We sell robot kits and spare parts online to schools and home builders, and need a metal gearmotor with an encoder for driven wheels and light joints.
Every return costs us postage both ways, so it must forgive rough parcels and inexperienced owners.

1. Volume: 50,000 a year, at 15 euros or less each, lead included.
2. Ratings: 24 V DC, 18.75:1, 530 rpm free at the output, 0.93 N m at stall as a momentary peak. Our driver gives 3.5 A at most.
3. Working load: 0.23 N m in spells, bolted to a metal bracket.
4. A wheel loads the shaft with 10 N sideways, 10 mm from the mounting face, and 7 N inward along it.
5. Encoder: two channels, 64 counts a motor turn and 1,200 an output turn, as our software expects. It runs from a separate 5 V supply and must work in dust and bright light.
6. It fits our present bracket: six M3 holes on a 31 mm circle, for screws that enter 3 mm. The shaft lies 7 mm off the circle's centre, midway between two holes, in a round boss 12 mm across and 6 mm high.
7. It fits our present hubs: 6 mm shaft, 5.4 mm across a flat 12 mm long, tip 22 mm from the mounting face.
8. Body, lead aside: at most 41 mm across and 75 mm long behind the mounting face. Mass at most 225 g.
9. Lead: at least 180 mm long, ending in a single-row six-way socket for 0.64 mm square pins at 2.54 mm pitch.
10. Owners will reverse it at full speed. It must not lose strength from that.
11. Owners must be able to open the encoder's cover by hand, without tools, and close it again.
12. In its retail box it survives a 1 m drop, and the lead arrives tidy.

---

**What the ratings ask of motor and teeth**

At 18.75:1, 530 rpm means 9,940 rpm at the rotor. If greased gears pass about 80 % of the torque, stall needs 0.93 / (18.75 x 0.8) = 0.062 N m from the motor.

The last wheel has a 9 mm pitch radius, so its teeth see 0.93 / 0.009 = 103 N, or 110 N along the line of pressure. That load sizes the pins and plates. The wheel's side load is small beside it.

**Reaching a shaft 7 mm off centre**

A planetary train puts its output on the motor's axis, so with the motor centred behind the bracket's circle it would need another stage to reach the bracket's shaft position. Parallel shafts give the offset for nothing.

Two stages would save a cluster. With module 0.5, 10 to 45 and 12 to 50 teeth give the ratio. But the first wheel's axis then lies 13.75 mm from the rotor and its rim about 25 mm out, while the size limit allows 20.5 mm.

Three stages fit: 10 to 25, 10 to 30 and 12 to 30 teeth. The first two have module 0.5 and the last 0.6. The coarser last mesh spreads its axes to 12.6 mm, which leaves 0.3 mm between the second wheel's tips and the output wheel's retaining clip. At module 0.5 the distance would be 10.5 mm and the two would collide.

**Two plates instead of a deep gear case**

Gear axes bored into a deep cover and its lid would depend on how the two castings meet. I carry the gears between a 1.5 mm steel front plate and a zinc rear plate, joined by three brass pillars. Each plate has its pin and pillar holes reamed together. The die-cast cover closes the train and takes the mounting screws in 3.2 mm of zinc.

The mounting threads run right through. Notches in the front plate let a slightly long screw pass, but in the two holes nearest the shaft one that enters about 5.5 mm reaches the output wheel. So six M3 screws, 3 mm longer than the bracket is thick, must come in the box, and the instructions must say that no screw may enter further than 3 mm. Neither is in the model yet, and the buyer has to give the bracket's thickness.

**Gears, pins and output shaft**

The first mesh runs fastest, so it is helical at 18 degrees: a hobbed alloy-steel pinion on a hobbed brass wheel. The two straight-toothed wheels are sintered steel. Their teeth come finished from the press, which serves the price at this volume. Their pinions are hobbed and case-hardened.

Both clusters turn on fixed 2.02 mm pins of hardened bearing steel. On the pin nearer the output, the two meshes bend a 12.3 mm span with about 320 N mm if both pull the same way. Over a section modulus of 0.81 mm3 that is 395 MPa, which is why the pins are hardened.

The second wheel holds on its pinion by friction alone, 5.03 mm in 5.00. It must pass about 0.4 N m, and a slip test has to confirm it. The output wheel sits on two flats, with retaining compound and a clip. Even a plain 4.1 mm round there would see only 16 x 930 / (pi x 4.1^3) = 69 MPa.

The stainless shaft runs in a 10 mm long sintered bronze bush inside the boss, and in a small flanged bronze bush at its tail. The wheel's 10 N becomes 16 N at the front bush, or 16 / (6 x 10) = 0.3 MPa. At stall the gear's pull adds up to 65 N there, 1.4 MPa in all. The tail bush's flange takes the inward push.

**A winding for a 3.5 A driver**

A three-pole brushed rotor between two ferrite arcs is a simple, cheap motor for this. Each pole has 200 turns of 0.14 mm wire, 10.6 ohms. In delta, with 0.8 ohm for the brushes, that makes 2/3 x 10.6 + 0.8 = 7.9 ohms, so stall draws 24 / 7.9 = 3.0 A. Where a brush bridges two bars, 10.6 / 2 + 0.8 = 6.1 ohms remain and draw 3.9 A.

I estimate 118 microwebers in a tooth. The torque constant is then 3/pi x 200 x 118e-6 = 0.0225 N m/A. The tooth is 5.5 mm wide in a 12 mm stack, and carries 118 / 66 = 1.79 T.

Unless the driver limits it, a reversal at full speed nearly doubles the stall current. I estimate that it drives 173 kA/m against the magnets, so they are of a motor grade that withstands 235.

**Holding brittle magnets through a drop**

Glue alone is a poor guard for ferrite in a parcel. Dimples in the steel can stop the magnets' front ends. A tab lanced from the can stands in one gap between them, and a spring clip in the other pushes both against it. The end plate lies on a step in the can's rim under four stakes, and the brush carrier stands 0.5 mm clear of the magnets, so staking never presses on them.

**Counting in dust and light**

An optical disc is cheap, but the cover must be open where the wires leave, and dust and light enter there. I use a ring magnet of 16 pole pairs on the rotor's tail and two Hall latches. Two channels with two edges per pole pair give 64 counts a turn. The latches stand five quarter periods apart, 28.1 degrees, in a moulded holder that sets their gap at 0.65 mm.

The board is soldered to the motor's two terminals. The ABS cap snaps onto four lugs of a base ring, and the catches slope at 40 degrees so that it pulls off by hand.

**Bought parts and the lead**

Magnets, commutator, brushes, sensors, connectors, winding wire, screws, the output wheel's clip, shim and washers are bought. Six 1.3 mm wires leave through the cap's notch: two for the motor, two for the sensors' supply, two for the channels. A sleeve gathers them, and a rubber band ties the coil for shipping.

**Assembly and service**

1. Bush, magnets and clip go into the can. The wound rotor follows, then the end plate with its brushes held apart by two pins, and the rim is staked.
2. The motor pinion, encoder base, board and magnet disc follow while the shaft's front end can still be supported.
3. The rear plate, with its pillars and pins, is screwed to the motor. The clusters and the output shaft go in and are greased.
4. The front plate and cover close the gearbox with three M2 screws. Then come the cap and the lead's socket.

The cap and the gearbox can be reopened. The staked motor is replaced whole.

**Check against the brief**

- Volume and price: not costed; the parts list has to be priced against 15 euros before release. Die-cast zinc, sintered wheels, stamped motor parts and the simple brushed motor serve it.
- Ratio: met, 2.5 x 3 x 2.5 = 18.75.
- Free speed: (24 - 0.1 x 7.9) / 0.0225 / 18.75 = 55 rad/s, or 525 rpm. That is 1 % short on paper; to be tested, and the turns then set by the measured speed, as the flux is only estimated.
- Stall torque: 0.0225 x 2.9 x 18.75 x 0.8 = 0.98 N m on paper; to be tested.
- Current: missed, up to 3.9 A at stall against 3.5. Coils of 2 x (24 / 3.5 - 0.8) = 12.1 ohms would meet it but cost torque, so the winding must be worked out again. A reversal at full speed asks for nearly 8 A, so there the driver must hold its own limit.
- Working load: 0.23 N m draws about 0.8 A and makes about 7 W of heat in the motor; to be tested on a bracket. Unbroken running in still air is probably limited to about 0.13 N m.
- Shaft loads: at stall 1.4 MPa in the front bush and (46 + 6) / (2.5 x 2.8) = 7.4 MPa in the tail bush, where bronze takes over 10; wear to be tested.
- Encoder: counts met, 64 and 1,200. The latches accept 5 V, but need pull-up resistors that the model's board still lacks. Dust and light do not affect the principle; to be tested.
- Bracket and hub sizes: met, six M3 holes on 31 mm, 3.2 mm deep for 3, and a 12 x 6 mm boss 7 mm off centre; shaft 5.96 mm for 6 mm hubs, 5.4 mm across its 12 mm flat, tip at 22 mm.
- Body: met, 37.0 mm of 41 at the cover's widest and 67.7 mm of 75 long. Mass: met, 200 g of 225.
- Lead: met, about 200 mm against 180, with the socket asked for.
- Reversal: estimated margin 235 against 173 kA/m; to be tested.
- Cap by hand: I estimate 30 to 45 N; to be tested.
- Drop: to be tested, and with it whether the tied lead arrives tidy.

The main weakness is a held stall. One coil then carries 2 A, so 2^2 x 10.6 = 42 W heats 1.3 g of copper by some 80 K a second. A stall must be cut within about a second. The driver's 3.5 A limit won't do it, and a jammed wheel could end in smoke or burnt fingers, so the need to forgive inexperienced owners is missed. Before release the encoder board needs an electronic cut-out in the motor's line. Its circuit and its delay have to be worked out, and tests must show that it trips before the enamel fails, yet carries 0.8 A and passes the driver's 3.5 A for the moment that a start or a reversal takes. The model doesn't have this cut-out, and its winding still has the untested 200 turns a pole. The gears also have about 2 degrees of backlash at the output, by estimate, and there is no brake.

design.py (build123d, millimetres) builds the pieces and their assembly, and ends with product, the parts list, where each made piece names the folder of its shop programs. Its other words: bodies: what moves as one, the first standing still; joins: how the copies of a body hold; joints: a tree, each at 0 in the pose drawn; couples: gears, screws, belts and cables; springs: their two ends; cables: drawn only; order: each copy with the way it comes from, and how far; show: about six seconds of the product at work; stands: false if it is held, hung or bolted down; mounted: what a wall, door or bench holds; yearly: how many are made in a year; spec: the ratings, loads, sizes and flows of such a product; drives: what moves each axis; tools: tool points with their payload; tolerances: datums, sizes and fits that matter, by piece. Part 1 of 2:

FILE: design.py
"""37 mm metal gearmotor: 18.75:1, 24 V, with a magnetic encoder of 64 counts a motor turn."""

from math import acos, atan, atan2, cos, degrees, hypot, pi, radians, sin, tan

from build123d import *


# ---- Fits
PRESS, GROUND_PRESS = 0.03, 0.02  # a turned or a ground shaft over its hole
BUSH_PRESS = 0.05  # a sintered bush; it goes in on a sizing mandrel, which keeps its bore
ROTOR_BUSH_BAND, OUTPUT_BUSH_BAND, REAR_SEAT_BAND = [-0.022, 0], [-0.027, 0], [-0.01, 0.025]  # held by the sizing dies: the bushes' outsides, the end plate's nose
RUN = 0.03  # a journal under its bush, a spigot or pin under its hole
LEAD_IN, SMALL_LEAD_IN, MOUTH = 0.3, 0.2, 0.15  # chamfers: of shafts and seats, of thin ones, of holes
GEAR_FLOAT, ROTOR_FLOAT = 0.15, 0.2  # end float, each way
GAP, SLACK = 0.05, 0.2  # beside a clip or pin; where a moulding must go in or latch
PITCH = {2: 0.4, 2.5: 0.45, 3: 0.5}  # metric coarse threads

# ---- Outside. Stations (Z_...) run along the body from the mounting face, toward the shaft's tip.
COVER_D, COVER_L, COVER_TAPER = 36.8, 22, 0.1  # the diameter holds at half length; 0.5 deg of draft
MOUNT_PCD, MOUNT_THREAD, MOUNT_HOLES = 31, 3, 6
OFFSET = 7
BOSS_D, BOSS_H, BOSS_CHAMFER = 12, 6, 0.5
SHAFT_D, SHAFT_REACH, ACROSS_FLAT, FLAT_L = 6, 22, 5.4, 12  # mates with 6 mm D-bore hubs
RECESS_R, RECESS_LAND_R, RECESS_TIP_R, RECESS_DEPTH, RECESS_BLEND = 12.5, 8, 1.4, 0.8, 0.35
CAN_D, CAN_SHOWN = 34.4, 30.7
BASE_T, CAP_D, CAP_L, CAP_TAPER = 1.8, 34.8, 13.2, 0.4
AXIS_HEIGHT = COVER_D / 2 + COVER_TAPER
OFFSET_ROLL, LEAD_ROLL = 45, 73  # of the shaft's offset and the wire notch, from straight up toward -y

# ---- Gear frame
FACE_T = 3.2  # mounting screws may enter 3
COVER_BORE_MOUTH, COVER_BORE_FLOOR = 35.2, 34.4
COVER_SCREW, COVER_SCREW_L, COVER_SINK_D, COVER_SINK = 2, 6, 4.2, 2
FRONT_D, FRONT_T, SCREW_CLEAR = 33.4, 1.5, 2.4
EAR_AT, EAR_R, EAR_CLEAR = 12, 5.3, 0.25  # lobes of the front plate round the pillars' holes; they lie in flutes of the cover
REAR_D, REAR_WEB, REAR_RIM, REAR_BOSS, REAR_RELIEF, REAR_SEAT_R = 34.8, 2.2, 2.8, 3, 0.7, 13.2
PILLAR_AF, PILLAR_TAIL_D, PILLAR_HEAD_D, PILLAR_HEAD_T, PILLAR_THREAD_L, PILLAR_HOLE_L = 3.5, 2.2, 3.3, 0.5, 5.5, 7
PILLAR_SEAT_D, PILLAR_SPIGOT_L = 2.7, FRONT_T - SLACK  # the spigots register the front plate
JAW_IN, JAW_OUT, JAW_REACH, JAW_H = 0.9, 1.2, 3.3, 1.2  # cast beside each pillar, they hold its hexagon like a spanner
MOTOR_SCREW, MOTOR_SCREW_L, MOTOR_SCREW_GRIP, MOTOR_SCREW_PCD, MOTOR_SCREW_ANGLE = 2.5, 4, 1.8, 19, 100
PIN_SEAT_D, PIN_L = 2, 16.6
PIN_D = PIN_SEAT_D + GROUND_PRESS
PIN_GUIDE_D = CLUSTER_BORE = PIN_D + GAP  # in the front plate; in the clusters, hard on hard in grease
BOSS_SPIGOT_D, BOSS_LIP_D, BOSS_LIP_T, BOSS_MOUTH_D = 11, 11.8, 0.5, 6.5
OUTPUT_BUSH_D, OUTPUT_BUSH_L, OUTPUT_BUSH_PROUD = 9, 10, 0.6
TAIL_D, TAIL_L, TAIL_NECK_D = 2.5, 3, 4.9
TAIL_BUSH_D, TAIL_BUSH_L, TAIL_FLANGE_D, TAIL_FLANGE_T = 4, 2.8, 5, 0.5
TAIL_SLIP = 0.03  # retaining compound holds the tail bush: a press fit would strain the zinc between its seat and the motor's pilot
CLIP_GROOVE_D, CLIP_D, CLIP_T, CLIP_GROOVE_W = 4, 9, 0.7, 0.8  # DIN 6799
SHIM_T, WASHER_T = 0.2, 0.3
SPACER_BORE, SPACER_D, SPACER_L = 2.15, 3.5, 3.9

# ---- Gears: module, pinion's teeth, wheel's teeth, helix angle
STAGE_1, STAGE_2, STAGE_3 = (0.5, 10, 25, 18), (0.5, 10, 30, 0), (0.6, 12, 30, 0)
PRESSURE_ANGLE, SHIFT, PINION_BACKLASH, WHEEL_BACKLASH = 20, 0.4, 0.02, 0.05
MOTOR_PINION_W, WHEEL_A_W, PINION_A_W, WHEEL_B_W, PINION_B_W, OUTPUT_WHEEL_W = 3.2, 3, 4.6, 2.5, 5.1, 4
WHEEL_A_BORE, WHEEL_BORE, SPIGOT_PROUD, WHEEL_GAP = 4, 5, 0.2, 0.6
WHEEL_B_PRESS = 0.03  # hard on hard, the ground knurl doesn't bite: the fit alone carries the torque
WHEEL_FLATS, FLATS_SLIP, WHEEL_SLIP = 4.2, 0.1, 0.04  # two flats drive the output shaft and the round between them centres the wheel; retaining compound fills their play
CLUSTER_B_RADIUS = 6.5  # from the rotor's axis

# ---- Motor
CAN_T, CAN_SUNK, CAN_CORNER = 1.2, 2, 1.2
RIM_BORE = 32.8  # the can's rim is thinner, and the end plate lies on the step
NOSE_H, NOSE_BORE, NOSE_LIP, NOSE_RADIUS, NOSE_HOLE_D = 3, 4.8, 0.5, 0.3, 3  # the can's nose as drawn; it is then sized for its bush, down to the lip
REAR_NOSE_H = 4
COLLAR_D, COLLAR_H = 3.2, 1  # plunged inward for the motor screws' threads
ROTOR_SEAT_D, ROTOR_BUSH_BORE, ROTOR_BUSH_D, ROTOR_BUSH_L = 2, 2.07, 5, 3.5
ROTOR_SHAFT_D = ROTOR_SEAT_D + GROUND_PRESS
CORE_BORE, KNURL_D = 2.05, 2.1  # the stack slides over the journal and grips a raised knurl
MAGNET_BORE, MAGNET_L, MAGNET_GAP, GLUE_LINE = 23.8, 17, 11, 0.03
CLIP_WIRE, CLIP_LEG, CLIP_RADIUS_AT = 1, 9, 13
STOP_L, STOP_DEPTH = 3, 1  # a tab, lanced into the can opposite the clip, which wedges the magnets against its sides
POLES, LAMINATIONS, LAMINATION_T = 3, 24, 0.5
LOCK_D, LOCK_PRESS, LOCK_H, LOCK_R = 1.5, 0.02, 0.25, 6.2  # half-sheared pegs interlock the stack in the die
ROTOR_D, CORE_HUB_D, TOOTH_W, SHOE_IN, SHOE_W, SHOE_TIP_R, SHOE_ARC = 23, 7.6, 5.5, 8.8, 11.2, 10.2, 96
INSULATOR_T, INSULATOR_BORE, INSULATOR_HUB_D, INSULATOR_HUB_L, FENCE_W, FENCE_H = 0.9, 2.15, 4.2, 5, 10.8, 3.7
SKIRT_T, SKIRT_L = 0.9, 5.5  # the insulators' skirts line the slots from both ends, and clock the insulators
COIL_FROM, COIL_BUILD = 4.4, 1.7
COMMUTATOR_D, COMMUTATOR_L, BAR_T, BAR_GAP, COMMUTATOR_COLLAR = 6, 5, 0.4, 0.4, 0.8
COMMUTATOR_TAIL_D, COMMUTATOR_TAIL_L, DOG_W, DOG_H = 4, 1.5, 0.9, 1  # its dogs enter the insulator's hub, which times the bars to the poles
END_PLATE_T, END_PLATE_SUNK = 1, 1.5
CARRIER_FLOOR, CARRIER_WALL, POST_W, POST_T, POST_H, TONGUE_L = 1.2, 1.1, 4.8, 2.4, 2.2, 3
CARRIER_CLEAR = 0.5  # of the magnets' ends
STUD_D, STUD_HEAD_D, STUD_HEAD_T, STUD_R = 1.8, 3, 1, 12  # heat-staked through the end plate
TAB_SPAN, TAB_W, TAB_T, TAB_PROUD, TAB_FOOT_W, TAB_FOOT_L = 24.1, 2.8, 0.5, 5.6, 5.4, 4
TAB_LUG, TAB_LUG_L = 0.4, 0.5  # staked out under the carrier's post
LEAF_T, LEAF_W, LEAF_RADIUS, LEAF_TIP, LEAF_FREE = 0.15, 3, 0.6, 2, 12
RIVET_D, RIVET_H, RIVET_HEAD_D, RIVET_PITCH = 1.1, 0.3, 1.5, 2.2  # two pegs, half-sheared from the terminal, are riveted over the leaf
BRUSH_L, BRUSH_W, BRUSH_H, BRUSH_STEM_D = 4, 2, 2.4, 1.4
SPREADER_D, SPREADER_Y = 2, 3.5  # holes for the pins that hold the brushes apart while the end plate goes on

# ---- Marks on the can; angles from the wire notch
DIMPLE_D, DIMPLE_PEG_D, DIMPLE_DEPTH, Z_DIMPLE = 2.2, 1.9, 0.6, -23.5
DIMPLE_ANGLES = [-37.5, 52.5, 187.5]  # the magnets' end stops
STAKE_W, STAKE_DEPTH, STAKE_ANGLE = 2, 0.9, 49
KEY_W, KEY_DEPTH, KEY_ANGLE = 2.5, 1.6, 92

# ---- Encoder
LUG_W, LUG_H, LUG_IN, LUG_OUT, WINDOW_W, WINDOW_H, LUG_ANGLE = 8.8, 7, 16.1, 17.15, 3, 4.3, 45
CAP_WALL, CAP_EDGE, STRIP_W, STRIP_R, BARB = 1.1, 1.2, 9.4, 16, 0.45
LUG_RELIEF_W, LUG_RELIEF_DEPTH = 0.8, 0.8  # a groove inside each lug lengthens its spring
LUG_LEAD, LUG_BLEND = 0.5, 0.3  # at the lugs' tips
CATCH_ANGLE = 40  # of the barbs' backs, from the axis, so that the cap pulls off by hand
STEP_W, STEP_H = 10.8, 0.6  # the base steps up at each lug's root and under the wires
NOTCH_W, NOTCH_H = 12.5, 4.3
BOARD_D, BOARD_T, BOARD_SEAT, BOARD_HOLE_D, TAB_SLOT = 27, 1.2, 1.3, 7.2, (3.3, 0.8)
DISC_D, DISC_W, DISC_HUB_D, DISC_ABOVE_BOARD = 18, 3.5, 10, 3.8
HALL_R, HALL_PITCH, HALL_HOLE_D = 10.4, 1.27, 0.75
HALL_W, HALL_FACE_W, HALL_T, HALL_H = 4.1, 2.8, 1.5, 3  # TO-92S
HOLDER_FRONT, HOLDER_BACK, HOLDER_END, HOLDER_CHANNEL = 0.95, 1.7, 3.8, 3.2  # from a sensor's middle
HOLDER_PEG_D, HOLDER_PEG_AT = 1.2, 2.95
HALL_ANGLES = [180 + side * 5 * 5.625 / 2 for side in (-1, 1)]  # five quarter periods of 16 pole pairs apart
HEADER_PITCH, HEADER_PINS_AT, HEADER_MOUTH, HEADER_H, HEADER_HOLE_D = 2, 7.8, 12, 3, 0.8

# ---- Lead
WIRES, WIRE_D = ["red", "black", "green", "blue", "yellow", "white"], 1.3
SOCKET_PITCH, SOCKET_W, SOCKET_L = 2.54, 15.4, 14  # mates with 0.64 mm square pins at 2.54 mm pitch
SLEEVE_BORE, SLEEVE_WALL, SLEEVE_L = 4.1, 0.25, 22
BAND_BORE, BAND_T, BAND_W = (8.6, 6.4), 1.3, 2

# ---- Stations that follow from these
Z_FRONT = -FACE_T - FRONT_T
Z_CAN = -COVER_L + CAN_SUNK
Z_RIM = -COVER_L - CAN_SHOWN
Z_OUTPUT_BUSH = Z_FRONT - OUTPUT_BUSH_PROUD
Z_OUTPUT_WHEEL = Z_OUTPUT_BUSH - SHIM_T - GEAR_FLOAT  # the front faces of the three wheels
Z_WHEEL_B = Z_OUTPUT_WHEEL - OUTPUT_WHEEL_W - WHEEL_GAP
Z_WHEEL_A = Z_WHEEL_B - WHEEL_B_W - WHEEL_GAP
Z_PINION = Z_WHEEL_A - MOTOR_PINION_W
Z_FRONT_BUSH = Z_CAN + NOSE_H - NOSE_LIP - ROTOR_BUSH_L
STACK_L = LAMINATIONS * LAMINATION_T
Z_STACK = Z_FRONT_BUSH - ROTOR_FLOAT - WASHER_T - INSULATOR_HUB_L - STACK_L / 2  # its middle
Z_MAGNET = Z_DIMPLE - (DIMPLE_PEG_D + MAGNET_L) / 2  # their middle: the dimples' pegs stop them
Z_END_PLATE = Z_RIM + END_PLATE_SUNK
Z_CARRIER = Z_END_PLATE + END_PLATE_T
Z_REAR_BUSH = Z_END_PLATE - REAR_NOSE_H + END_PLATE_T
Z_COMMUTATOR = Z_REAR_BUSH + ROTOR_BUSH_L + ROTOR_FLOAT + WASHER_T + COMMUTATOR_TAIL_L + COMMUTATOR_L  # pressed to a gauge, so that the stack's height doesn't change the float
Z_BRUSH = Z_CARRIER + CARRIER_FLOOR + TAB_FOOT_L - LEAF_W / 2 - 0.1
Z_BOARD = Z_RIM - BOARD_SEAT
Z_DISC = Z_BOARD - BOARD_T - DISC_ABOVE_BOARD
CAN_L, CAN_BORE = Z_CAN - Z_RIM, CAN_D - 2 * CAN_T
CARRIER_D = CAN_BORE - 0.3
PILOT_D = NOSE_BORE + 2 * CAN_T + 0.1  # for the can's nose
PILLAR_L = Z_FRONT - Z_CAN - REAR_RIM
PILLAR_TOP, PILLAR_GRIP = PILLAR_L + PILLAR_SPIGOT_L, REAR_RIM - REAR_RELIEF
PILLAR_TAIL_L = (PILLAR_GRIP * PILLAR_TAIL_D**2 + PILLAR_HEAD_T * PILLAR_HEAD_D**2) / (PILLAR_TAIL_D - RUN) ** 2  # before riveting, which fills the hole and forms the head
ROTOR_SHAFT_L = Z_PINION + MOTOR_PINION_W - Z_DISC + DISC_W + 0.5
Z_ROTOR_TAIL = Z_PINION + MOTOR_PINION_W - ROTOR_SHAFT_L
TAB_R = (TAB_SPAN - TAB_T) / 2
LEAF_X = COMMUTATOR_D / 2 + BRUSH_L
SPREADER_AT = [(side * (LEAF_X - 0.3), side * SPREADER_Y) for side in (-1, 1)]
LOW = (Align.CENTER, Align.CENTER, Align.MIN)
HIGH = (Align.CENTER, Align.CENTER, Align.MAX)


def polar(radius, angle):
    return radius * cos(radians(angle)), radius * sin(radians(angle))


def pitch_radius(module, teeth, helix=0):
    return module * teeth / cos(radians(helix)) / 2


def centres(stage):
    module, pinion, wheel, helix = stage
    return pitch_radius(module, pinion + wheel, helix)


def corner(a, b, opposite):
    """A triangle's angle between its sides a and b."""
    return degrees(acos((a * a + b * b - opposite * opposite) / (2 * a * b)))


ANGLE_B = corner(CLUSTER_B_RADIUS, OFFSET, centres(STAGE_3))
ANGLE_A = ANGLE_B + corner(CLUSTER_B_RADIUS, centres(STAGE_1), centres(STAGE_2))
AT_ROTOR, AT_A, AT_B, AT_OUTPUT = (0, 0), polar(centres(STAGE_1), ANGLE_A), polar(CLUSTER_B_RADIUS, ANGLE_B), (OFFSET, 0)
MOUNT_AT = [polar(MOUNT_PCD / 2, (k + 0.5) * 360 / MOUNT_HOLES) for k in range(MOUNT_HOLES)]
PILLAR_ANGLES = [60, 180, 300]
PILLAR_AT = [polar(MOUNT_PCD / 2, angle) for angle in PILLAR_ANGLES]
MOTOR_SCREW_AT = [polar(MOTOR_SCREW_PCD / 2, MOTOR_SCREW_ANGLE + turn) for turn in (0, 180)]
CAN_SCREW_AT = [polar(MOTOR_SCREW_PCD / 2, MOTOR_SCREW_ANGLE + OFFSET_ROLL - LEAD_ROLL + turn) for turn in (0, 180)]
LOCK_AT = [polar(LOCK_R, k * 360 / POLES) for k in range(POLES)]
STUD_AT = [(-STUD_R, 0), (STUD_R, 0)]
RIVET_AT = [(side * RIVET_PITCH / 2, Z_BRUSH - Z_CARRIER - CARRIER_FLOOR) for side in (-1, 1)]  # on the terminal
HEADER_AT = [(k - (len(WIRES) - 1) / 2) * HEADER_PITCH for k in range(len(WIRES))]
SOCKET_AT = [((len(WIRES) - 1) / 2 - k) * SOCKET_PITCH for k in range(len(WIRES))]


def outline(points, plane=Plane.XY):
    """A polygon through (u, v) or (u, v, corner radius)."""
    with BuildSketch(plane) as sketch:
        Polygon(*[point[:2] for point in points], align=None)
        for u, v, *radius in points:
            if radius:
                fillet(sketch.vertices().sort_by_distance((u, v, 0))[0], radius[0])
    return sketch.sketch


def half_section(points):
    """The section of a round piece, as (radius, z) or (radius, z, corner radius)."""
    return outline(points, Plane.XZ)


def ring_section(bore, outside, z0, z1, inner=0, outer=0):
    """The section of a ring, with chamfers at its bore and its rim."""
    a, b = bore / 2, outside / 2
    rim = [(b - outer, z0), (b, z0 + outer), (b, z1 - outer), (b - outer, z1)] if outer else [(b, z0), (b, z1)]
    hole = [(a + inner, z1), (a, z1 - inner), (a, z0 + inner), (a + inner, z0)] if inner else [(a, z1), (a, z0)]
    return half_section(rim + hole)


def tip_radius(module, teeth, helix, shift):
    return pitch_radius(module, teeth, helix) + module * (1 + shift)


def involute_teeth(module, teeth, helix, shift, backlash):
    """A gear's outline across its axis, with a tooth on +x."""
    pitch, tip = pitch_radius(module, teeth, helix), tip_radius(module, teeth, helix, shift)
    root = tip - 2.25 * module
    slope = atan(tan(radians(PRESSURE_ANGLE)) / cos(radians(helix)))
    base = pitch * cos(slope)
    at_pitch = (pi / 2 + 2 * shift * tan(radians(PRESSURE_ANGLE))) / teeth - backlash / (2 * pitch)

    def half_tooth(radius):
        roll = acos(min(base / radius, 1))
        return degrees(at_pitch + tan(slope) - slope - tan(roll) + roll)

    foot = root + 0.4 * module  # where the flank runs into the rounded root
    start = max(base, foot)
    radii = [start + (tip - start) * (k / 5) ** 1.5 for k in range(6)]
    with BuildSketch() as sketch:
        with BuildLine():
            for k in range(teeth):
                middle, step = k * 360 / teeth, 360 / teeth
                for side in (-1, 1):
                    Spline(*[polar(radius, middle + side * half_tooth(radius)) for radius in radii])
                    if foot < base:
                        Line(polar(foot, middle + side * half_tooth(base)), polar(base, middle + side * half_tooth(base)))
                ThreePointArc(polar(tip, middle - half_tooth(tip)), polar(tip, middle), polar(tip, middle + half_tooth(tip)))
                ThreePointArc(polar(foot, middle + half_tooth(foot)), polar(root, middle + step / 2), polar(foot, middle + step - half_tooth(foot)))
        make_face()
    return sketch.sketch


def pinion_teeth(stage):
    return involute_teeth(stage[0], stage[1], stage[3], SHIFT, PINION_BACKLASH)


def wheel_teeth(stage):
    return involute_teeth(stage[0], stage[2], stage[3], -SHIFT, WHEEL_BACKLASH)


def twist(teeth, width):
    """The degrees by which a first-stage tooth winds over that width."""
    module, _, _, helix = STAGE_1
    return degrees(width * tan(radians(helix)) / pitch_radius(module, teeth, helix))


# ======== Gearbox


def crescent(inset, z):
    with BuildSketch(Plane.XY.offset(z)) as sketch:
        Circle(RECESS_R - inset)
        with Locations(AT_OUTPUT):
            Circle(RECESS_LAND_R + inset, mode=Mode.SUBTRACT)
        fillet(sketch.vertices().filter_by(lambda v: abs(v.Y) > 1), RECESS_TIP_R - inset)
    return sketch.sketch


def make_gearbox_cover(tapped=True):
    face_r, mouth_r, flute_r = COVER_D / 2 - COVER_TAPER, COVER_D / 2 + COVER_TAPER, EAR_R + EAR_CLEAR
    with BuildPart() as flute:
        revolve(half_section([(0, -COVER_L), (flute_r + 0.2, -COVER_L), (flute_r, -FACE_T, 0.2), (0, -FACE_T)]), Axis.Z)
    with BuildPart() as cover:
        revolve(half_section([(0, 0), (face_r, 0, 0.4), (mouth_r, -COVER_L), (COVER_BORE_MOUTH / 2 + 0.2, -COVER_L), (COVER_BORE_MOUTH / 2, -COVER_L + 0.4),
                              (COVER_BORE_FLOOR / 2, -FACE_T, 0.4), (0, -FACE_T)]), Axis.Z)
        loft([crescent(0, 0), crescent(0.15, -RECESS_DEPTH)], ruled=True, mode=Mode.SUBTRACT)
        fillet(cover.edges(Select.LAST).filter_by(Plane.XY), RECESS_BLEND)
        with PolarLocations(EAR_AT, len(PILLAR_ANGLES), PILLAR_ANGLES[0]):
            add(flute.part, mode=Mode.SUBTRACT)
        with Locations(AT_OUTPUT):
            Cone(BOSS_D / 2 + 0.3, BOSS_D / 2 + 0.1, FACE_T, align=HIGH, mode=Mode.SUBTRACT)
        with Locations(*PILLAR_AT):
            Cone(COVER_SINK_D / 2 - 0.03, COVER_SINK_D / 2 + 0.06, COVER_SINK, align=HIGH, mode=Mode.SUBTRACT)
            Hole(SCREW_CLEAR / 2, FACE_T + 0.5)
        if tapped:
            with Locations(*MOUNT_AT):
                CounterSinkHole(MOUNT_THREAD / 2, MOUNT_THREAD / 2 + MOUTH, FACE_T + 0.5, 90)
    return cover.part


def make_front_plate():
    with BuildPart() as plate:
        with BuildSketch() as blank:
            Circle(FRONT_D / 2)
            with PolarLocations(EAR_AT, len(PILLAR_ANGLES), PILLAR_ANGLES[0]):
                Circle(EAR_R)
            with PolarLocations(MOUNT_PCD / 2 + 2, MOUNT_HOLES, 180 / MOUNT_HOLES):
                SlotCenterToCenter(4, MOUNT_THREAD + 0.2, mode=Mode.SUBTRACT)  # clear of the mounting screws' tips
            fillet(blank.vertices().filter_by(lambda v: abs(hypot(v.X, v.Y) - FRONT_D / 2) < 0.01 and abs(v.Y) > 0.1), 0.6)
        extrude(amount=FRONT_T)
        with Locations(AT_OUTPUT):
            Hole(BOSS_SPIGOT_D / 2)
        with Locations(AT_A, AT_B):
            Hole(PIN_GUIDE_D / 2)
        with Locations(*PILLAR_AT):
            Hole(PILLAR_SEAT_D / 2)
    return plate.part


def make_rear_plate(machined=True):
    rim, vee = REAR_D / 2, (PILLAR_AF + SLACK) / 2 / cos(radians(30))
    jaw = [(-JAW_IN, vee - JAW_IN * tan(radians(30))), (0, vee), (JAW_OUT, vee - JAW_OUT * tan(radians(30))), (JAW_OUT, JAW_REACH), (-JAW_IN, JAW_REACH)]
    jaws = [outline(jaw), outline([(x, -y) for x, y in jaw[::-1]])]
    with BuildPart() as plate:
        revolve(half_section([(0, 0), (REAR_SEAT_R - 0.3, 0), (REAR_SEAT_R, REAR_RELIEF), (rim, REAR_RELIEF), (rim - 0.05, REAR_RIM - LEAD_IN), (rim - LEAD_IN, REAR_RIM),
                              (REAR_SEAT_R + 0.4, REAR_RIM), (REAR_SEAT_R, REAR_WEB, 0.4), (0, REAR_WEB)]), Axis.Z)
        for at, top_d in ((AT_A, 4.8), (AT_B, 4.8), (AT_OUTPUT, TAIL_FLANGE_D + 2.6)):
            with Locations((*at, REAR_WEB)):
                Cone(top_d / 2 + 0.2, top_d / 2, REAR_BOSS - REAR_WEB, align=LOW)
        with Locations(*MOTOR_SCREW_AT):
            Cone(MOTOR_SCREW / 2 + 0.2, MOTOR_SCREW / 2 + 0.3, REAR_WEB, align=LOW, mode=Mode.SUBTRACT)
            with Locations((0, 0, MOTOR_SCREW_GRIP)):
                Cone(MOTOR_SCREW + SLACK, MOTOR_SCREW + 2 * SLACK, REAR_BOSS, align=LOW, mode=Mode.SUBTRACT)  # the heads' seats
        with BuildSketch(Plane.XY.offset(REAR_RIM)):
            with PolarLocations(MOUNT_PCD / 2, len(PILLAR_ANGLES), PILLAR_ANGLES[0]):
                add(jaws)
        extrude(amount=JAW_H, taper=3)
        if machined:
            revolve(half_section([(0, 0), (PILOT_D / 2 + 0.35, 0), (PILOT_D / 2, 0.35), (PILOT_D / 2, REAR_BOSS), (0, REAR_BOSS)]), Axis.Z, mode=Mode.SUBTRACT)
            for at, d in ((AT_A, PIN_SEAT_D), (AT_B, PIN_SEAT_D), (AT_OUTPUT, TAIL_BUSH_D)):
                with Locations((*at, REAR_BOSS)):
                    CounterSinkHole(d / 2, d / 2 + MOUTH, REAR_BOSS, 90)
            with Locations(*[(*at, REAR_RIM) for at in PILLAR_AT]):
                CounterSinkHole(PILLAR_TAIL_D / 2, PILLAR_TAIL_D / 2 + MOUTH, REAR_RIM, 90)
    return plate.part


def make_pillar(riveted=True):
    tail, plain_tail, spigot = PILLAR_TAIL_D / 2, (PILLAR_TAIL_D - RUN) / 2, (PILLAR_SEAT_D - RUN) / 2
    head = [(0, -PILLAR_GRIP - PILLAR_HEAD_T), (PILLAR_HEAD_D / 2, -PILLAR_GRIP - PILLAR_HEAD_T), (PILLAR_HEAD_D / 2, -PILLAR_GRIP), (tail, -PILLAR_GRIP), (tail, 0)]
    plain = [(0, -PILLAR_TAIL_L), (plain_tail - MOUTH, -PILLAR_TAIL_L), (plain_tail, MOUTH - PILLAR_TAIL_L), (plain_tail, 0)]
    core, run_out, floor = (COVER_SCREW - PITCH[COVER_SCREW]) / 2, PILLAR_TOP - PILLAR_THREAD_L, PILLAR_TOP - PILLAR_HOLE_L
    thread = [(0, PILLAR_TOP), (COVER_SCREW / 2, PILLAR_TOP), (COVER_SCREW / 2, run_out), (core, run_out), (core, floor), (0, floor - 0.6 * core)]
    with BuildPart() as pillar:
        with BuildSketch():
            RegularPolygon(PILLAR_AF / 2, 6, major_radius=False, rotation=30)
        extrude(amount=PILLAR_L)
        revolve(half_section((head if riveted else plain) + [(spigot, 0), (spigot, PILLAR_TOP - MOUTH), (spigot - MOUTH, PILLAR_TOP), (0, PILLAR_TOP)]), Axis.Z)
        revolve(half_section(thread), Axis.Z, mode=Mode.SUBTRACT)
    return pillar.part


BOSS_L = FACE_T + BOSS_H
BOSS_FLOOR = OUTPUT_BUSH_L - OUTPUT_BUSH_PROUD - FRONT_T
BOSS_BLANK_TAIL = FRONT_T + BOSS_LIP_T * (BOSS_LIP_D**2 - OUTPUT_BUSH_D**2) / (BOSS_SPIGOT_D**2 - OUTPUT_BUSH_D**2)


def make_output_boss(staked=True):
    r, spigot, seat, mouth = BOSS_D / 2, BOSS_SPIGOT_D / 2, OUTPUT_BUSH_D / 2, BOSS_MOUTH_D / 2
    lip = [(seat + SMALL_LEAD_IN, -FRONT_T - BOSS_LIP_T), (BOSS_LIP_D / 2, -FRONT_T - BOSS_LIP_T), (BOSS_LIP_D / 2, -FRONT_T), (spigot, -FRONT_T)]
    plain = [(seat + SMALL_LEAD_IN, -BOSS_BLANK_TAIL), (spigot - SMALL_LEAD_IN, -BOSS_BLANK_TAIL), (spigot, SMALL_LEAD_IN - BOSS_BLANK_TAIL)]
    end = lip if staked else plain
    with BuildPart() as boss:
        revolve(half_section(end + [(spigot, 0), (r, 0), (r, BOSS_L - BOSS_CHAMFER), (r - BOSS_CHAMFER, BOSS_L), (mouth + MOUTH, BOSS_L), (mouth, BOSS_L - MOUTH),
                                    (mouth, BOSS_FLOOR), (seat, BOSS_FLOOR), (seat, end[0][1] + SMALL_LEAD_IN)]), Axis.Z)
    return boss.part


def bush(bore, outside, length):
    """An oil-filled sintered bush. Its rim's chamfers end in lands; the shaft enters at the top."""
    r, land, edge = outside / 2, 0.16, 0.2
    rim = [(r - land - edge, 0), (r - land, edge), (r, edge)]
    with BuildPart() as part:
        revolve(half_section([(0, 0)] + rim + [(x, length - z) for x, z in rim[::-1]] + [(0, length)]), Axis.Z)
        with Locations((0, 0, length)):
            CounterSinkHole(bore / 2, bore / 2 + MOUTH, length, 90)
    return part.part


def make_output_bush():
    return bush(SHAFT_D, OUTPUT_BUSH_D + BUSH_PRESS, OUTPUT_BUSH_L)


def make_tail_bush():  # turned and greased, as its wall is too thin for powder
    bore, r, flange = TAIL_D / 2, (TAIL_BUSH_D - TAIL_SLIP) / 2, TAIL_FLANGE_D / 2
    with BuildPart() as part:
        revolve(half_section([(bore + MOUTH, -TAIL_BUSH_L), (r - LEAD_IN, -TAIL_BUSH_L), (r, LEAD_IN - TAIL_BUSH_L), (r, 0), (flange, 0), (flange, TAIL_FLANGE_T), (bore, TAIL_FLANGE_T),
                              (bore, MOUTH - TAIL_BUSH_L)]), Axis.Z)
    return part.part


JOURNAL_D = SHAFT_D - 0.04
SHAFT_TIP = SHAFT_REACH - Z_OUTPUT_WHEEL
SHAFT_NECK = Z_CAN + REAR_BOSS + TAIL_FLANGE_T + GEAR_FLOAT - Z_OUTPUT_WHEEL
SHAFT_TAIL = SHAFT_NECK - TAIL_L


def make_output_shaft():
    r, seat, neck, tail, groove = JOURNAL_D / 2, (WHEEL_BORE - WHEEL_SLIP) / 2, TAIL_NECK_D / 2, (TAIL_D - RUN) / 2, -OUTPUT_WHEEL_W - CLIP_GROOVE_W
    hidden = [(0, SHAFT_TAIL), (tail - LEAD_IN, SHAFT_TAIL), (tail, SHAFT_TAIL + LEAD_IN), (tail, SHAFT_NECK), (neck - LEAD_IN, SHAFT_NECK), (neck, SHAFT_NECK + LEAD_IN),
              (neck, groove), (CLIP_GROOVE_D / 2, groove), (CLIP_GROOVE_D / 2, -OUTPUT_WHEEL_W), (seat, -OUTPUT_WHEEL_W), (seat, 0), (r, 0)]
    with BuildPart() as shaft:
        revolve(half_section(hidden + [(r, SHAFT_TIP - LEAD_IN), (r - LEAD_IN, SHAFT_TIP), (0, SHAFT_TIP)]), Axis.Z)
        with Locations((ACROSS_FLAT - r, 0, SHAFT_TIP)):
            Box(1, SHAFT_D, FLAT_L, align=(Align.MIN, Align.CENTER, Align.MAX), mode=Mode.SUBTRACT)
        with PolarLocations((WHEEL_FLATS - FLATS_SLIP) / 2, 2):
            Box(1, SHAFT_D, -SHAFT_TAIL, align=(Align.MIN, Align.CENTER, Align.MAX), mode=Mode.SUBTRACT)  # the wheel's flats
    return shaft.part


def flatted_bore():
    with BuildSketch() as bore:
        Circle(WHEEL_BORE / 2)
        Rectangle(WHEEL_FLATS, WHEEL_BORE + 1, mode=Mode.INTERSECT)
    return bore.sketch


def make_output_wheel():
    with BuildPart() as wheel:
        extrude(wheel_teeth(STAGE_3), OUTPUT_WHEEL_W, dir=(0, 0, 1))
        extrude(flatted_bore(), OUTPUT_WHEEL_W, dir=(0, 0, 1), mode=Mode.SUBTRACT)
        with Locations((0, 0, OUTPUT_WHEEL_W)):
            CounterSinkHole(WHEEL_FLATS / 2 - GAP, WHEEL_BORE / 2 + MOUTH, OUTPUT_WHEEL_W, 90)
    return wheel.part


def make_second_wheel():
    with BuildPart() as wheel:
        extrude(wheel_teeth(STAGE_2), WHEEL_B_W, dir=(0, 0, 1))
        with Locations((0, 0, WHEEL_B_W)):
            CounterSinkHole(WHEEL_BORE / 2, WHEEL_BORE / 2 + LEAD_IN, WHEEL_B_W, 90)
    return wheel.part


def make_helical_wheel():  # right-handed
    with BuildPart() as wheel:
        add(Solid.extrude_linear_with_rotation(wheel_teeth(STAGE_1).face(), (0, 0, 0), (0, 0, WHEEL_A_W), twist(STAGE_1[2], WHEEL_A_W)))
        with Locations((0, 0, WHEEL_A_W)):
            CounterSinkHole(WHEEL_A_BORE / 2, WHEEL_A_BORE / 2 + MOUTH, WHEEL_A_W, 90)
    return wheel.part


def make_motor_pinion():  # left-handed
    with BuildPart() as pinion:
        add(Solid.extrude_linear_with_rotation(pinion_teeth(STAGE_1).face(), (0, 0, 0), (0, 0, MOTOR_PINION_W), -twist(STAGE_1[1], MOTOR_PINION_W)))
        with Locations(Plane.YX):
            CounterSinkHole(ROTOR_SEAT_D / 2, ROTOR_SEAT_D / 2 + SMALL_LEAD_IN, MOTOR_PINION_W, 90)
    return pinion.part


def cluster_pinion(stage, width, spigot_d, wheel_width):
    """A pinion that turns on its pin, with a knurled spigot for its wheel."""
    spigot, end = spigot_d / 2, -wheel_width - SPIGOT_PROUD
    with BuildPart() as pinion:
        extrude(pinion_teeth(stage), width, dir=(0, 0, 1))
        revolve(half_section([(0, 0), (0, end), (spigot - SMALL_LEAD_IN, end), (spigot, end + SMALL_LEAD_IN), (spigot, 0)]), Axis.Z)
        with Locations(Plane.YX.offset(-end)):
            CounterSinkHole(CLUSTER_BORE / 2, CLUSTER_BORE / 2 + SMALL_LEAD_IN, width - end, 90)
    return pinion.part


def make_second_pinion():
    return cluster_pinion(STAGE_2, PINION_A_W, WHEEL_A_BORE + PRESS, WHEEL_A_W)


def make_third_pinion():
    return cluster_pinion(STAGE_3, PINION_B_W, WHEEL_BORE + WHEEL_B_PRESS, WHEEL_B_W)


def ring(bore, outside, length, inner=0, outer=0):
    with BuildPart() as part:
        revolve(ring_section(bore, outside, 0, length, inner, outer), Axis.Z)
    return part.part


def make_gear_spacer():
    with BuildPart() as spacer:
        Cylinder(SPACER_D / 2, SPACER_L, align=LOW)
        with Locations((0, 0, SPACER_L)):
            CounterSinkHole(SPACER_BORE / 2, SPACER_BORE / 2 + MOUTH, SPACER_L, 90)
    return spacer.part


def make_gear_pin():
    return ring(0, PIN_D, PIN_L, outer=SMALL_LEAD_IN)


def make_gear_washer():
    return ring(2.2, 5, WASHER_T)


def make_rotor_washer():
    return ring(2.2, 5, WASHER_T)


def make_output_shim():
    return ring(SHAFT_D + 0.05, 12, SHIM_T)


def make_wheel_clip():
    with BuildPart() as clip:
        with BuildSketch():
            Circle(CLIP_D / 2)
            Circle(CLIP_GROOVE_D / 2, mode=Mode.SUBTRACT)
            Rectangle(CLIP_D, 0.84 * CLIP_GROOVE_D, align=(Align.MIN, Align.CENTER), mode=Mode.SUBTRACT)
        extrude(amount=CLIP_T)
    return clip.part


def pan_screw(d, length, head_h):
    """ISO 7045, with its cross recess."""
    with BuildPart() as screw:
        revolve(half_section([(0, -length), (0.38 * d, -length), (d / 2, 0.12 * d - length), (d / 2, 0), (d, 0), (d, head_h, 0.55 * head_h), (0, head_h)]), Axis.Z)
        for plane in (Plane.XZ, Plane.YZ):
            extrude(outline([(-0.55 * d, head_h), (-0.15 * d, 0.25 * head_h), (0.15 * d, 0.25 * head_h), (0.55 * d, head_h)], plane), 0.12 * d, both=True, mode=Mode.SUBTRACT)
    return screw.part


def make_cover_screw():
    return pan_screw(COVER_SCREW, COVER_SCREW_L, 1.6)


def make_motor_screw():
    return pan_screw(MOTOR_SCREW, MOTOR_SCREW_L, 2.1)


# ======== Motor


def nose_section(t, side, bore, height):
    """One face of the drawn nose that holds a rotor bush, from the flat sheet to the axis. side: 0 inside, 1 outside."""
    r, top = bore / 2 + side * t, height - (1 - side) * t
    return [(r, (side - 1) * t, NOSE_RADIUS + (1 - side) * t), (r, top, NOSE_RADIUS + side * t), (0, top)]


def can_section(side):
    r = CAN_BORE / 2 + side * CAN_T
    return [(r, -CAN_L), (r, (side - 1) * CAN_T, CAN_CORNER + side * CAN_T)] + nose_section(CAN_T, side, NOSE_BORE, NOSE_H)


def magnet_stop(lean, more=0):
    """The lanced tab between the magnets, its tip leaning that far into the can."""
    r_in, r_out, root = CAN_BORE / 2 - more, CAN_D / 2 + more, Z_MAGNET - Z_CAN - STOP_L / 2
    with BuildPart() as tab:
        revolve(half_section([(r_in, root), (r_out, root), (r_out - lean, root + STOP_L), (r_in - lean, root + STOP_L)]), Axis.Z)
        Box(MAGNET_GAP, CAN_D, CAN_L, align=(Align.CENTER, Align.MIN, Align.MAX), mode=Mode.INTERSECT)
    return tab.part


STEP_DEPTH = Z_CARRIER - Z_RIM


def make_motor_can(staked=True):
    r_in, r_out, r_rim = CAN_BORE / 2, CAN_D / 2, RIM_BORE / 2
    with BuildPart() as can:
        revolve(half_section(can_section(1) + can_section(0)[::-1]), Axis.Z)
        Hole(NOSE_HOLE_D / 2)
        with Locations((0, 0, NOSE_H - NOSE_LIP)):
            Cylinder(ROTOR_BUSH_D / 2, ROTOR_BUSH_L + 1, align=HIGH, mode=Mode.SUBTRACT)
        with Locations(Plane.YX.offset(CAN_L)):
            CounterSinkHole(r_rim, r_rim + SMALL_LEAD_IN, STEP_DEPTH, 90)
        with Locations(*CAN_SCREW_AT):
            Cylinder(COLLAR_D / 2, CAN_T + COLLAR_H, align=HIGH)
            Hole(MOTOR_SCREW / 2, CAN_T + COLLAR_H)
        with Locations((0, 0, -CAN_L)):
            with PolarLocations(r_in, 2, KEY_ANGLE):
                Box(4 * CAN_T, KEY_W, KEY_DEPTH, align=LOW, mode=Mode.SUBTRACT)
        if staked:
            for angle in DIMPLE_ANGLES:
                with Locations(Plane((0, 0, Z_DIMPLE - Z_CAN), z_dir=(*polar(1, angle), 0)).offset(r_in - DIMPLE_DEPTH)):
                    Cylinder(DIMPLE_PEG_D / 2, CAN_T, align=LOW)
                    with Locations((0, 0, CAN_T)):
                        Cone(DIMPLE_D / 2 - 0.25, DIMPLE_D / 2 + 0.25, 2 * DIMPLE_DEPTH, align=LOW, mode=Mode.SUBTRACT)
            add(magnet_stop(0, 0.1), mode=Mode.SUBTRACT)
            add(magnet_stop(STOP_DEPTH))
            with Locations((0, 0, -CAN_L)):
                with PolarLocations(r_out, 4, STAKE_ANGLE):
                    Box(4 * CAN_T, STAKE_W, STAKE_DEPTH, align=LOW, mode=Mode.SUBTRACT)
            with Locations((0, 0, STAKE_DEPTH - CAN_L)):
                with PolarLocations(r_rim - 0.3, 4, STAKE_ANGLE):
                    Box(1, 1.5 * STAKE_W, END_PLATE_SUNK - STAKE_DEPTH, align=LOW)  # the stakes' lips
    return can.part


def end_plate_section(side):
    return [((RIM_BORE - GAP) / 2, (side - 1) * END_PLATE_T)] + nose_section(END_PLATE_T, side, ROTOR_BUSH_D, REAR_NOSE_H)


STUD_HOLE_D = STUD_D + 2 * GAP


def make_end_plate():
    with BuildPart() as plate:
        revolve(half_section(end_plate_section(1) + end_plate_section(0)[::-1]), Axis.Z)
        Hole(NOSE_HOLE_D / 2)
        with BuildSketch():
            with GridLocations(0, 2 * TAB_R, 1, 2):
                RectangleRounded(POST_W + SLACK, POST_T + SLACK, 0.55)
            with Locations(*[(x, -y) for x, y in SPREADER_AT]):
                Circle(SPREADER_D / 2)
            with Locations(*STUD_AT):
                Circle(STUD_HOLE_D / 2)
        extrude(amount=-END_PLATE_T, mode=Mode.SUBTRACT)
    return plate.part


def make_rotor_bush():
    return bush(ROTOR_BUSH_BORE, ROTOR_BUSH_D + BUSH_PRESS, ROTOR_BUSH_L)


def make_arc_magnet():
    with BuildPart() as magnet:
        with BuildSketch():
            Circle(CAN_BORE / 2 - GLUE_LINE)
            Circle(MAGNET_BORE / 2, mode=Mode.SUBTRACT)
            split(bisect_by=Plane.YZ.offset(MAGNET_GAP / 2))
        extrude(amount=MAGNET_L / 2, both=True)
    return magnet.part


CLIP_BOW = (MAGNET_GAP - CLIP_WIRE) / 2


def make_magnet_clip():
    with BuildPart() as clip:
        with BuildLine(Plane.XZ):
            Line((-CLIP_BOW, CLIP_LEG), (-CLIP_BOW, 0))
            ThreePointArc((-CLIP_BOW, 0), (0, -CLIP_BOW), (CLIP_BOW, 0))
            Line((CLIP_BOW, 0), (CLIP_BOW, CLIP_LEG))
        with BuildSketch(Plane((-CLIP_BOW, 0, CLIP_LEG))):
            Circle(CLIP_WIRE / 2)
        sweep()
    return clip.part


def rotor_shaft_profile():
    """From tail to tip, as (radius, z). The knurl is drawn at its crests."""
    r, crest, middle = ROTOR_SHAFT_D / 2, KNURL_D / 2, Z_STACK - Z_ROTOR_TAIL
    start, end = middle - STACK_L / 2, middle + STACK_L / 2
    return [(r - SMALL_LEAD_IN, 0), (r, SMALL_LEAD_IN), (r, start - LEAD_IN), (crest, start), (crest, end), (r, end + LEAD_IN), (r, ROTOR_SHAFT_L - SMALL_LEAD_IN), (r - SMALL_LEAD_IN, ROTOR_SHAFT_L)]


def make_rotor_shaft():
    with BuildPart() as shaft:
        revolve(half_section([(0, 0), *rotor_shaft_profile(), (0, ROTOR_SHAFT_L)]), Axis.Z)
    return shaft.part


def pole_outline(inset=0.0):
    """The three-pole outline that laminations and insulators share."""
    r, tooth, shoe, half = ROTOR_D / 2 - inset, TOOTH_W / 2, SHOE_W / 2, SHOE_ARC / 2
    side = [(0, tooth), (SHOE_IN, tooth), (SHOE_IN, shoe), polar(SHOE_TIP_R, half), polar(ROTOR_D, half)]
    pole = outline([(x, -y) for x, y in side] + side[::-1])
    with BuildSketch() as sketch:
        Circle(CORE_HUB_D / 2)
        with PolarLocations(0, POLES):
            add(pole)
        Circle(r, mode=Mode.INTERSECT)
        fillet(sketch.vertices().filter_by(lambda v: hypot(v.X, v.Y) > SHOE_TIP_R - 0.1), 0.3)
    return sketch.sketch


def make_lamination():
    with BuildPart() as lamination:
        extrude(pole_outline(), LAMINATION_T, dir=(0, 0, 1))
        Hole(CORE_BORE / 2)
        with Locations(*LOCK_AT):
            Cylinder((LOCK_D + LOCK_PRESS) / 2, LAMINATION_T + LOCK_H, align=LOW)
            Cylinder(LOCK_D / 2, LOCK_H, align=LOW, mode=Mode.SUBTRACT)
    return lamination.part


def slot_edge(inset):
    """A slot's edge from shoe to shoe, moved that far into the slot, whose middle lies along +x."""
    half, y = 180 / POLES, TOOTH_W / 2 + inset
    root = (CORE_HUB_D / 2 + inset - y * sin(radians(half))) / cos(radians(half))
    side = [Vector(at).rotate(Axis.Z, -half) for at in ((SHOE_IN - inset, SHOE_W / 2 - 0.1), (SHOE_IN - inset, y), (root, y))]
    return [(at.X, at.Y) for at in side] + [(at.X, -at.Y) for at in side[::-1]]


def make_core_insulator():
    cover, skirt = outline(slot_edge(SKIRT_T) + slot_edge(-0.4)[::-1]), outline(slot_edge(SKIRT_T) + slot_edge(0)[::-1])
    with BuildPart() as insulator:
        with BuildSketch():
            add(pole_outline(0.2))
            with PolarLocations(0, POLES, 180 / POLES):
                add(cover)
        extrude(amount=INSULATOR_T)
        with BuildSketch():
            with PolarLocations(0, POLES, 180 / POLES):
                add(skirt)
        extrude(amount=-SKIRT_L, taper=0.5)
        Cone(INSULATOR_HUB_D / 2 + 0.1, INSULATOR_HUB_D / 2, INSULATOR_HUB_L, align=LOW)
        with BuildSketch(Plane.XY.offset(INSULATOR_T)):
            with PolarLocations(SHOE_IN - SKIRT_T + 0.5, POLES):
                RectangleRounded(1, FENCE_W, 0.3)
        extrude(amount=FENCE_H - INSULATOR_T, taper=1)
        Hole(INSULATOR_BORE / 2)
        with Locations(*LOCK_AT):
            Cylinder(LOCK_D / 2 + MOUTH, LOCK_H + GAP, align=LOW, mode=Mode.SUBTRACT)  # room for the last lamination's pegs
        with Locations((0, 0, INSULATOR_HUB_L)):
            with PolarLocations(INSULATOR_HUB_D / 2, POLES):
                Box(3, DOG_W + 2 * GAP, DOG_H, align=HIGH, mode=Mode.SUBTRACT)
    return insulator.part


COIL_WINDOW = (TOOTH_W + 2 * SKIRT_T, STACK_L + 2 * INSULATOR_T)


def make_coil():
    wide, long = COIL_WINDOW
    with BuildPart() as coil:
        with BuildSketch(Plane.YZ.offset(COIL_FROM)):
            RectangleRounded(wide + 2 * COIL_BUILD, long + 2 * COIL_BUILD, COIL_BUILD)
            Rectangle(wide, long, mode=Mode.SUBTRACT)
        extrude(amount=SHOE_IN - COIL_FROM - SKIRT_T)
    return coil.part


def make_commutator_core():
    bore, r, tail, end = ROTOR_SEAT_D / 2, COMMUTATOR_D / 2, COMMUTATOR_TAIL_D / 2, -COMMUTATOR_L - COMMUTATOR_TAIL_L
    with BuildPart() as core:
        revolve(half_section([(bore + 0.2, 0), (r + 0.5, 0), (r + 0.5, -COMMUTATOR_COLLAR), (r - 0.1, -COMMUTATOR_COLLAR), (r - 0.1, -COMMUTATOR_L), (tail, -COMMUTATOR_L), (tail, end),
                              (bore, end), (bore, -0.2)]), Axis.Z)
        with PolarLocations(INSULATOR_HUB_D / 2 - DOG_W / 2 + 0.1, POLES):
            Box(DOG_W, DOG_W, DOG_H, align=LOW)
        with PolarLocations(0, POLES, 180 / POLES):
            add(make_commutator_bar(), mode=Mode.SUBTRACT)
    return core.part


def make_commutator_bar():
    r, half, end = COMMUTATOR_D / 2, 180 / POLES - degrees(BAR_GAP / COMMUTATOR_D), 0.4 - COMMUTATOR_L
    anchor = [(r - 0.2, -0.4), (r - 0.2, 0.4), (r - 1.1, 0.8), (r - 1.1, -0.8)]
    with BuildPart() as bar:
        revolve(ring_section(2 * (r - BAR_T), 2 * r, end, -COMMUTATOR_COLLAR).rotate(Axis.Z, -half), Axis.Z, 2 * half)
        extrude(outline(anchor, Plane.XY.offset(end)), -COMMUTATOR_COLLAR - end, dir=(0, 0, 1))  # the dovetail that the resin holds
        with Locations((r - 0.2, 0, -COMMUTATOR_COLLAR)):
            Box(1.7, 1, BAR_T, align=(Align.MIN, Align.CENTER, Align.MAX))  # the tang for the coils' ends
    return bar.part

def make_brush_carrier(staked=True):
    r, top = CARRIER_D / 2, Z_MAGNET - MAGNET_L / 2 - CARRIER_CLEAR - Z_CARRIER
    hole = ROTOR_BUSH_D / 2 + 1.2
    with BuildPart() as tongue:  # stands between the magnets, opposite their clip, and times the brushes
        revolve(half_section([(r - CARRIER_WALL, top - LEAD_IN), (r - 0.1, top - LEAD_IN), (r - 0.15, top + TONGUE_L), (r - CARRIER_WALL + 0.05, top + TONGUE_L)]), Axis.Z)
        half = MAGNET_GAP / 2 - SLACK
        extrude(outline([(-half, top - 1), (half, top - 1), (half, top + TONGUE_L / 2), (half - 0.5, top + TONGUE_L), (0.5 - half, top + TONGUE_L), (-half, top + TONGUE_L / 2)], Plane.XZ), r, dir=(0, 1, 0),
                mode=Mode.INTERSECT)
    with BuildPart() as carrier:
        revolve(half_section([(hole, 0), (r, 0), (r - 0.1, top - LEAD_IN), (r - 0.3, top), (r - CARRIER_WALL, top), (r - CARRIER_WALL - 0.15, CARRIER_FLOOR, 0.4),
                              (hole + 0.05, CARRIER_FLOOR)]), Axis.Z)
        add(tongue.part)
        with BuildSketch():
            with GridLocations(0, 2 * TAB_R, 1, 2):
                RectangleRounded(POST_W, POST_T, 0.5)
        extrude(amount=-POST_H, taper=1)  # posts that insulate the terminals from the end plate
        with BuildSketch(Plane.XY.offset(CARRIER_FLOOR)):
            with GridLocations(0, TAB_SPAN + 2 * GAP + 1.1, 1, 2):
                Rectangle(TAB_FOOT_W, 1.1)
        extrude(amount=TAB_FOOT_L - 1.2, taper=0.5)  # ribs behind the terminals' feet
        with Locations((0, TAB_R, CARRIER_FLOOR), (0, -TAB_R, CARRIER_FLOOR)):
            Box(TAB_W + 2 * GAP, TAB_T + 2 * GAP, CARRIER_FLOOR + POST_H, align=HIGH, mode=Mode.SUBTRACT)
        with Locations(*SPREADER_AT):
            Cylinder(SPREADER_D / 2, CARRIER_FLOOR, align=LOW, mode=Mode.SUBTRACT)
        with Locations(*STUD_AT):
            Cylinder(STUD_D / 2, END_PLATE_T + (0 if staked else STUD_HEAD_T * (STUD_HEAD_D / STUD_D) ** 2), align=HIGH)
            if staked:
                with Locations((0, 0, -END_PLATE_T)):
                    Cylinder(STUD_HEAD_D / 2, STUD_HEAD_T, align=HIGH)
    return carrier.part


TAB_L = Z_CARRIER + CARRIER_FLOOR - Z_RIM + TAB_PROUD
TERMINAL_SIDE = [(TAB_W / 2, -TAB_L, 0.6), (TAB_W / 2, 0), (TAB_FOOT_W / 2, 0, 0.25), (TAB_FOOT_W / 2, TAB_FOOT_L, 0.5)]
TERMINAL_OUTLINE = TERMINAL_SIDE + [(-x, *rest) for x, *rest in TERMINAL_SIDE[::-1]]


def make_terminal(staked=True):
    post_end = -CARRIER_FLOOR - POST_H
    with BuildPart() as terminal:
        extrude(outline(TERMINAL_OUTLINE), TAB_T, dir=(0, 0, 1))
        with Locations(*RIVET_AT):
            Cylinder(RIVET_D / 2, TAB_T + (LEAF_T if staked else RIVET_H), align=LOW)
            Cylinder(RIVET_D / 2, RIVET_H, align=LOW, mode=Mode.SUBTRACT)
        if staked:
            with Locations(*[(*at, TAB_T + LEAF_T) for at in RIVET_AT]):
                Cylinder(RIVET_HEAD_D / 2, (RIVET_H - LEAF_T) * (RIVET_D / RIVET_HEAD_D) ** 2, align=LOW)
            for y, mode in ((post_end, Mode.ADD), (post_end - TAB_LUG_L, Mode.SUBTRACT)):  # each lug, and the nick that its metal comes from
                with Locations((-TAB_W / 2, y), (TAB_W / 2, y)):
                    Box(2 * TAB_LUG, TAB_LUG_L, TAB_T, align=(Align.CENTER, Align.MAX, Align.MIN), mode=mode)
    return terminal.part


LEAF_ROOT, LEAF_ARM = LEAF_X + TAB_FOOT_W / 2, TAB_R - TAB_T / 2 - LEAF_T  # inside the bend: to the root's end, to the brush
LEAF_HOLE_D, LEAF_HOLES_AT = RIVET_D + GAP, [(TAB_FOOT_W / 2 + x, 0) for x, _ in RIVET_AT]


def make_brush_leaf():
    tip = LEAF_ARM + LEAF_TIP + LEAF_T
    with BuildPart() as leaf:
        extrude(outline([(0, 0), (LEAF_ROOT + LEAF_T, 0, LEAF_RADIUS + LEAF_T), (LEAF_ROOT + LEAF_T, tip), (LEAF_ROOT, tip), (LEAF_ROOT, LEAF_T, LEAF_RADIUS), (0, LEAF_T)], Plane.XZ),
                LEAF_W / 2, both=True)
        with Locations(Plane((LEAF_ROOT, 0, LEAF_ARM + LEAF_T), z_dir=(1, 0, 0))):
            Cylinder(BRUSH_STEM_D / 2, 1, mode=Mode.SUBTRACT)
        with Locations(*LEAF_HOLES_AT):
            Cylinder(LEAF_HOLE_D / 2, 1, mode=Mode.SUBTRACT)
    return leaf.part


def make_brush():
    with BuildPart() as brush:
        with Locations((LEAF_X, 0, 0)):
            Box(BRUSH_L + 0.5, BRUSH_W, BRUSH_H, align=(Align.MAX, Align.CENTER, Align.CENTER))
        Cylinder(COMMUTATOR_D / 2, BRUSH_H, mode=Mode.SUBTRACT)
        with Locations(Plane.YZ.offset(LEAF_X)):
            Cylinder(BRUSH_STEM_D / 2 - GAP, 0.8, align=LOW)  # locates it for soldering
    return brush.part


# ======== Encoder


def strips(width, z0, z1, draft, lead=0):
    """Four radial blocks where the lugs stand; each side leans out by draft from z0 down to z1, where its corner is chamfered by lead."""
    far = width / 2 + draft
    edge = [(width / 2, z0)] + ([(far, z1 + lead), (far - lead, z1)] if lead else [(far, z1)])
    with BuildPart() as blocks:
        for k in range(4):
            side = Plane((0, 0, 0), x_dir=(*polar(1, LUG_ANGLE + 90 * k + 90), 0), z_dir=(*polar(1, LUG_ANGLE + 90 * k), 0))
            shape = outline(edge + [(-u, z) for u, z in edge[::-1]], side.offset(10))
            extrude(shape, 10, dir=side.z_dir)
    return blocks.part


def lug_windows():
    with BuildPart() as windows:
        revolve(half_section([(CAN_BORE / 2 - 0.02, 1), (CAN_D / 2 + 1, 1), (CAN_D / 2 + 0.9, -WINDOW_H), (LUG_IN - 0.05, -WINDOW_H)]), Axis.Z)
        add(strips(WINDOW_W + 0.1, 1, -WINDOW_H, -0.05), mode=Mode.INTERSECT)
    return windows.part


def make_encoder_base():
    r, spigot, opening, seat = CAN_D / 2, (RIM_BORE - SLACK) / 2, TAB_SPAN / 2 + 0.55, BOARD_D / 2 + 0.15
    spigot_h, key_h, step = STAKE_DEPTH - SLACK, END_PLATE_SUNK - SLACK, -BASE_T - STEP_H
    with BuildPart() as lugs:
        revolve(half_section([(LUG_IN, -BASE_T), (LUG_OUT, -BASE_T), (LUG_OUT - 0.05, -LUG_H, LUG_BLEND), (LUG_IN + 0.05 + LUG_LEAD, -LUG_H), (LUG_IN + 0.05, 2 * LUG_LEAD - LUG_H)]), Axis.Z)
        with BuildPart(mode=Mode.INTERSECT):
            add(strips(LUG_W, -BASE_T, -LUG_H, -0.1, LUG_LEAD))
            add(strips(STEP_W, -BASE_T, step, -0.02))
            with Locations((r, 0, -BASE_T)):
                Box(8, NOTCH_W - 2 * SLACK, STEP_H, align=HIGH)  # the sill under the wires
    with BuildPart() as reliefs:
        inside, floor = LUG_IN - LUG_RELIEF_W, LUG_RELIEF_DEPTH - BASE_T
        revolve(half_section([(inside, -BASE_T), (inside + 0.02, floor, 0.3), (LUG_IN - 0.02, floor, 0.3), (LUG_IN, -BASE_T)]), Axis.Z)
        add(strips(STEP_W + 1, 0, -BASE_T, 0.05), mode=Mode.INTERSECT)
    with BuildPart() as base:
        revolve(half_section([(opening, 0), (spigot - 1.4, 0), (spigot - 1.35, spigot_h), (spigot - 0.2, spigot_h), (spigot, spigot_h - 0.3), (spigot, 0), (r, 0), (r - 0.03, -BASE_T),
                              (seat + 0.1, -BASE_T), (seat, -BOARD_SEAT), (opening + 0.03, -BOARD_SEAT)]), Axis.Z)
        add(lugs.part)
        add(lug_windows(), mode=Mode.SUBTRACT)
        add(reliefs.part, mode=Mode.SUBTRACT)
        with PolarLocations(r - 1.1, 2, KEY_ANGLE):
            Box(2.05, KEY_W - SLACK, key_h, align=LOW)
    return base.part


BARB_BACK = BARB / tan(radians(CATCH_ANGLE))
BARB_FOOT = WINDOW_H - BASE_T + GAP  # from the cap's rim: where the barbs' backs run out, just under the windows' edges
BARB_CREST, BARB_W = BARB_FOOT - BARB_BACK - 0.3, WINDOW_W - 0.4


def cap_body(inset):
    """The cap's outer shape, or the room that lies a wall further in."""
    r, end, past = CAP_D / 2 - inset, inset - CAP_L, inset and 1
    edge = CAP_EDGE - 0.7 * inset
    with BuildPart() as recesses:
        add(strips(STRIP_W + 2 * inset - 0.2, 1, -CAP_L - 1, 0.2))
        revolve(half_section([(0, past), (STRIP_R - 0.9 * inset, past), (STRIP_R - 0.9 * inset - 0.25, end, 0.6 * edge), (0, end)]), Axis.Z, mode=Mode.SUBTRACT)
    with BuildPart() as body:
        revolve(half_section([(0, past), (r, past), (r - CAP_TAPER, end, edge), (0, end)]), Axis.Z)
        add(recesses.part, mode=Mode.SUBTRACT)
    return body.part


def wire_notch():
    with BuildPart() as notch:
        extrude(outline([(-NOTCH_W / 2, 0), (NOTCH_W / 2, 0), (NOTCH_W / 2 - 0.1, -NOTCH_H), (0.1 - NOTCH_W / 2, -NOTCH_H)], Plane.YZ.offset(14)), 5, dir=(1, 0, 0))
    return notch.part


def rebates():
    """Room in the cap's rim for the steps at the lugs' roots."""
    with BuildPart() as room:
        revolve(ring_section(2 * STRIP_R, CAP_D + 1, -STEP_H - 2 * GAP, 0), Axis.Z)
        add(strips(STEP_W + 2 * SLACK, 0, -CAP_L, -0.3), mode=Mode.INTERSECT)
    return room.part


def make_encoder_cap():
    with BuildPart() as barbs:
        revolve(half_section([(STRIP_R - 0.3, 0), (STRIP_R, 0), (STRIP_R + BARB, -BARB_CREST), (STRIP_R + BARB, BARB_BACK - BARB_FOOT), (STRIP_R - BARB, -BARB_BACK - BARB_FOOT)]), Axis.Z)
        add(strips(BARB_W, 0, -CAP_L, 0), mode=Mode.INTERSECT)
    with BuildPart() as cap:
        add(cap_body(0))
        add(cap_body(CAP_WALL), mode=Mode.SUBTRACT)
        add(wire_notch(), mode=Mode.SUBTRACT)
        add(rebates(), mode=Mode.SUBTRACT)
        add(barbs.part)
    return cap.part
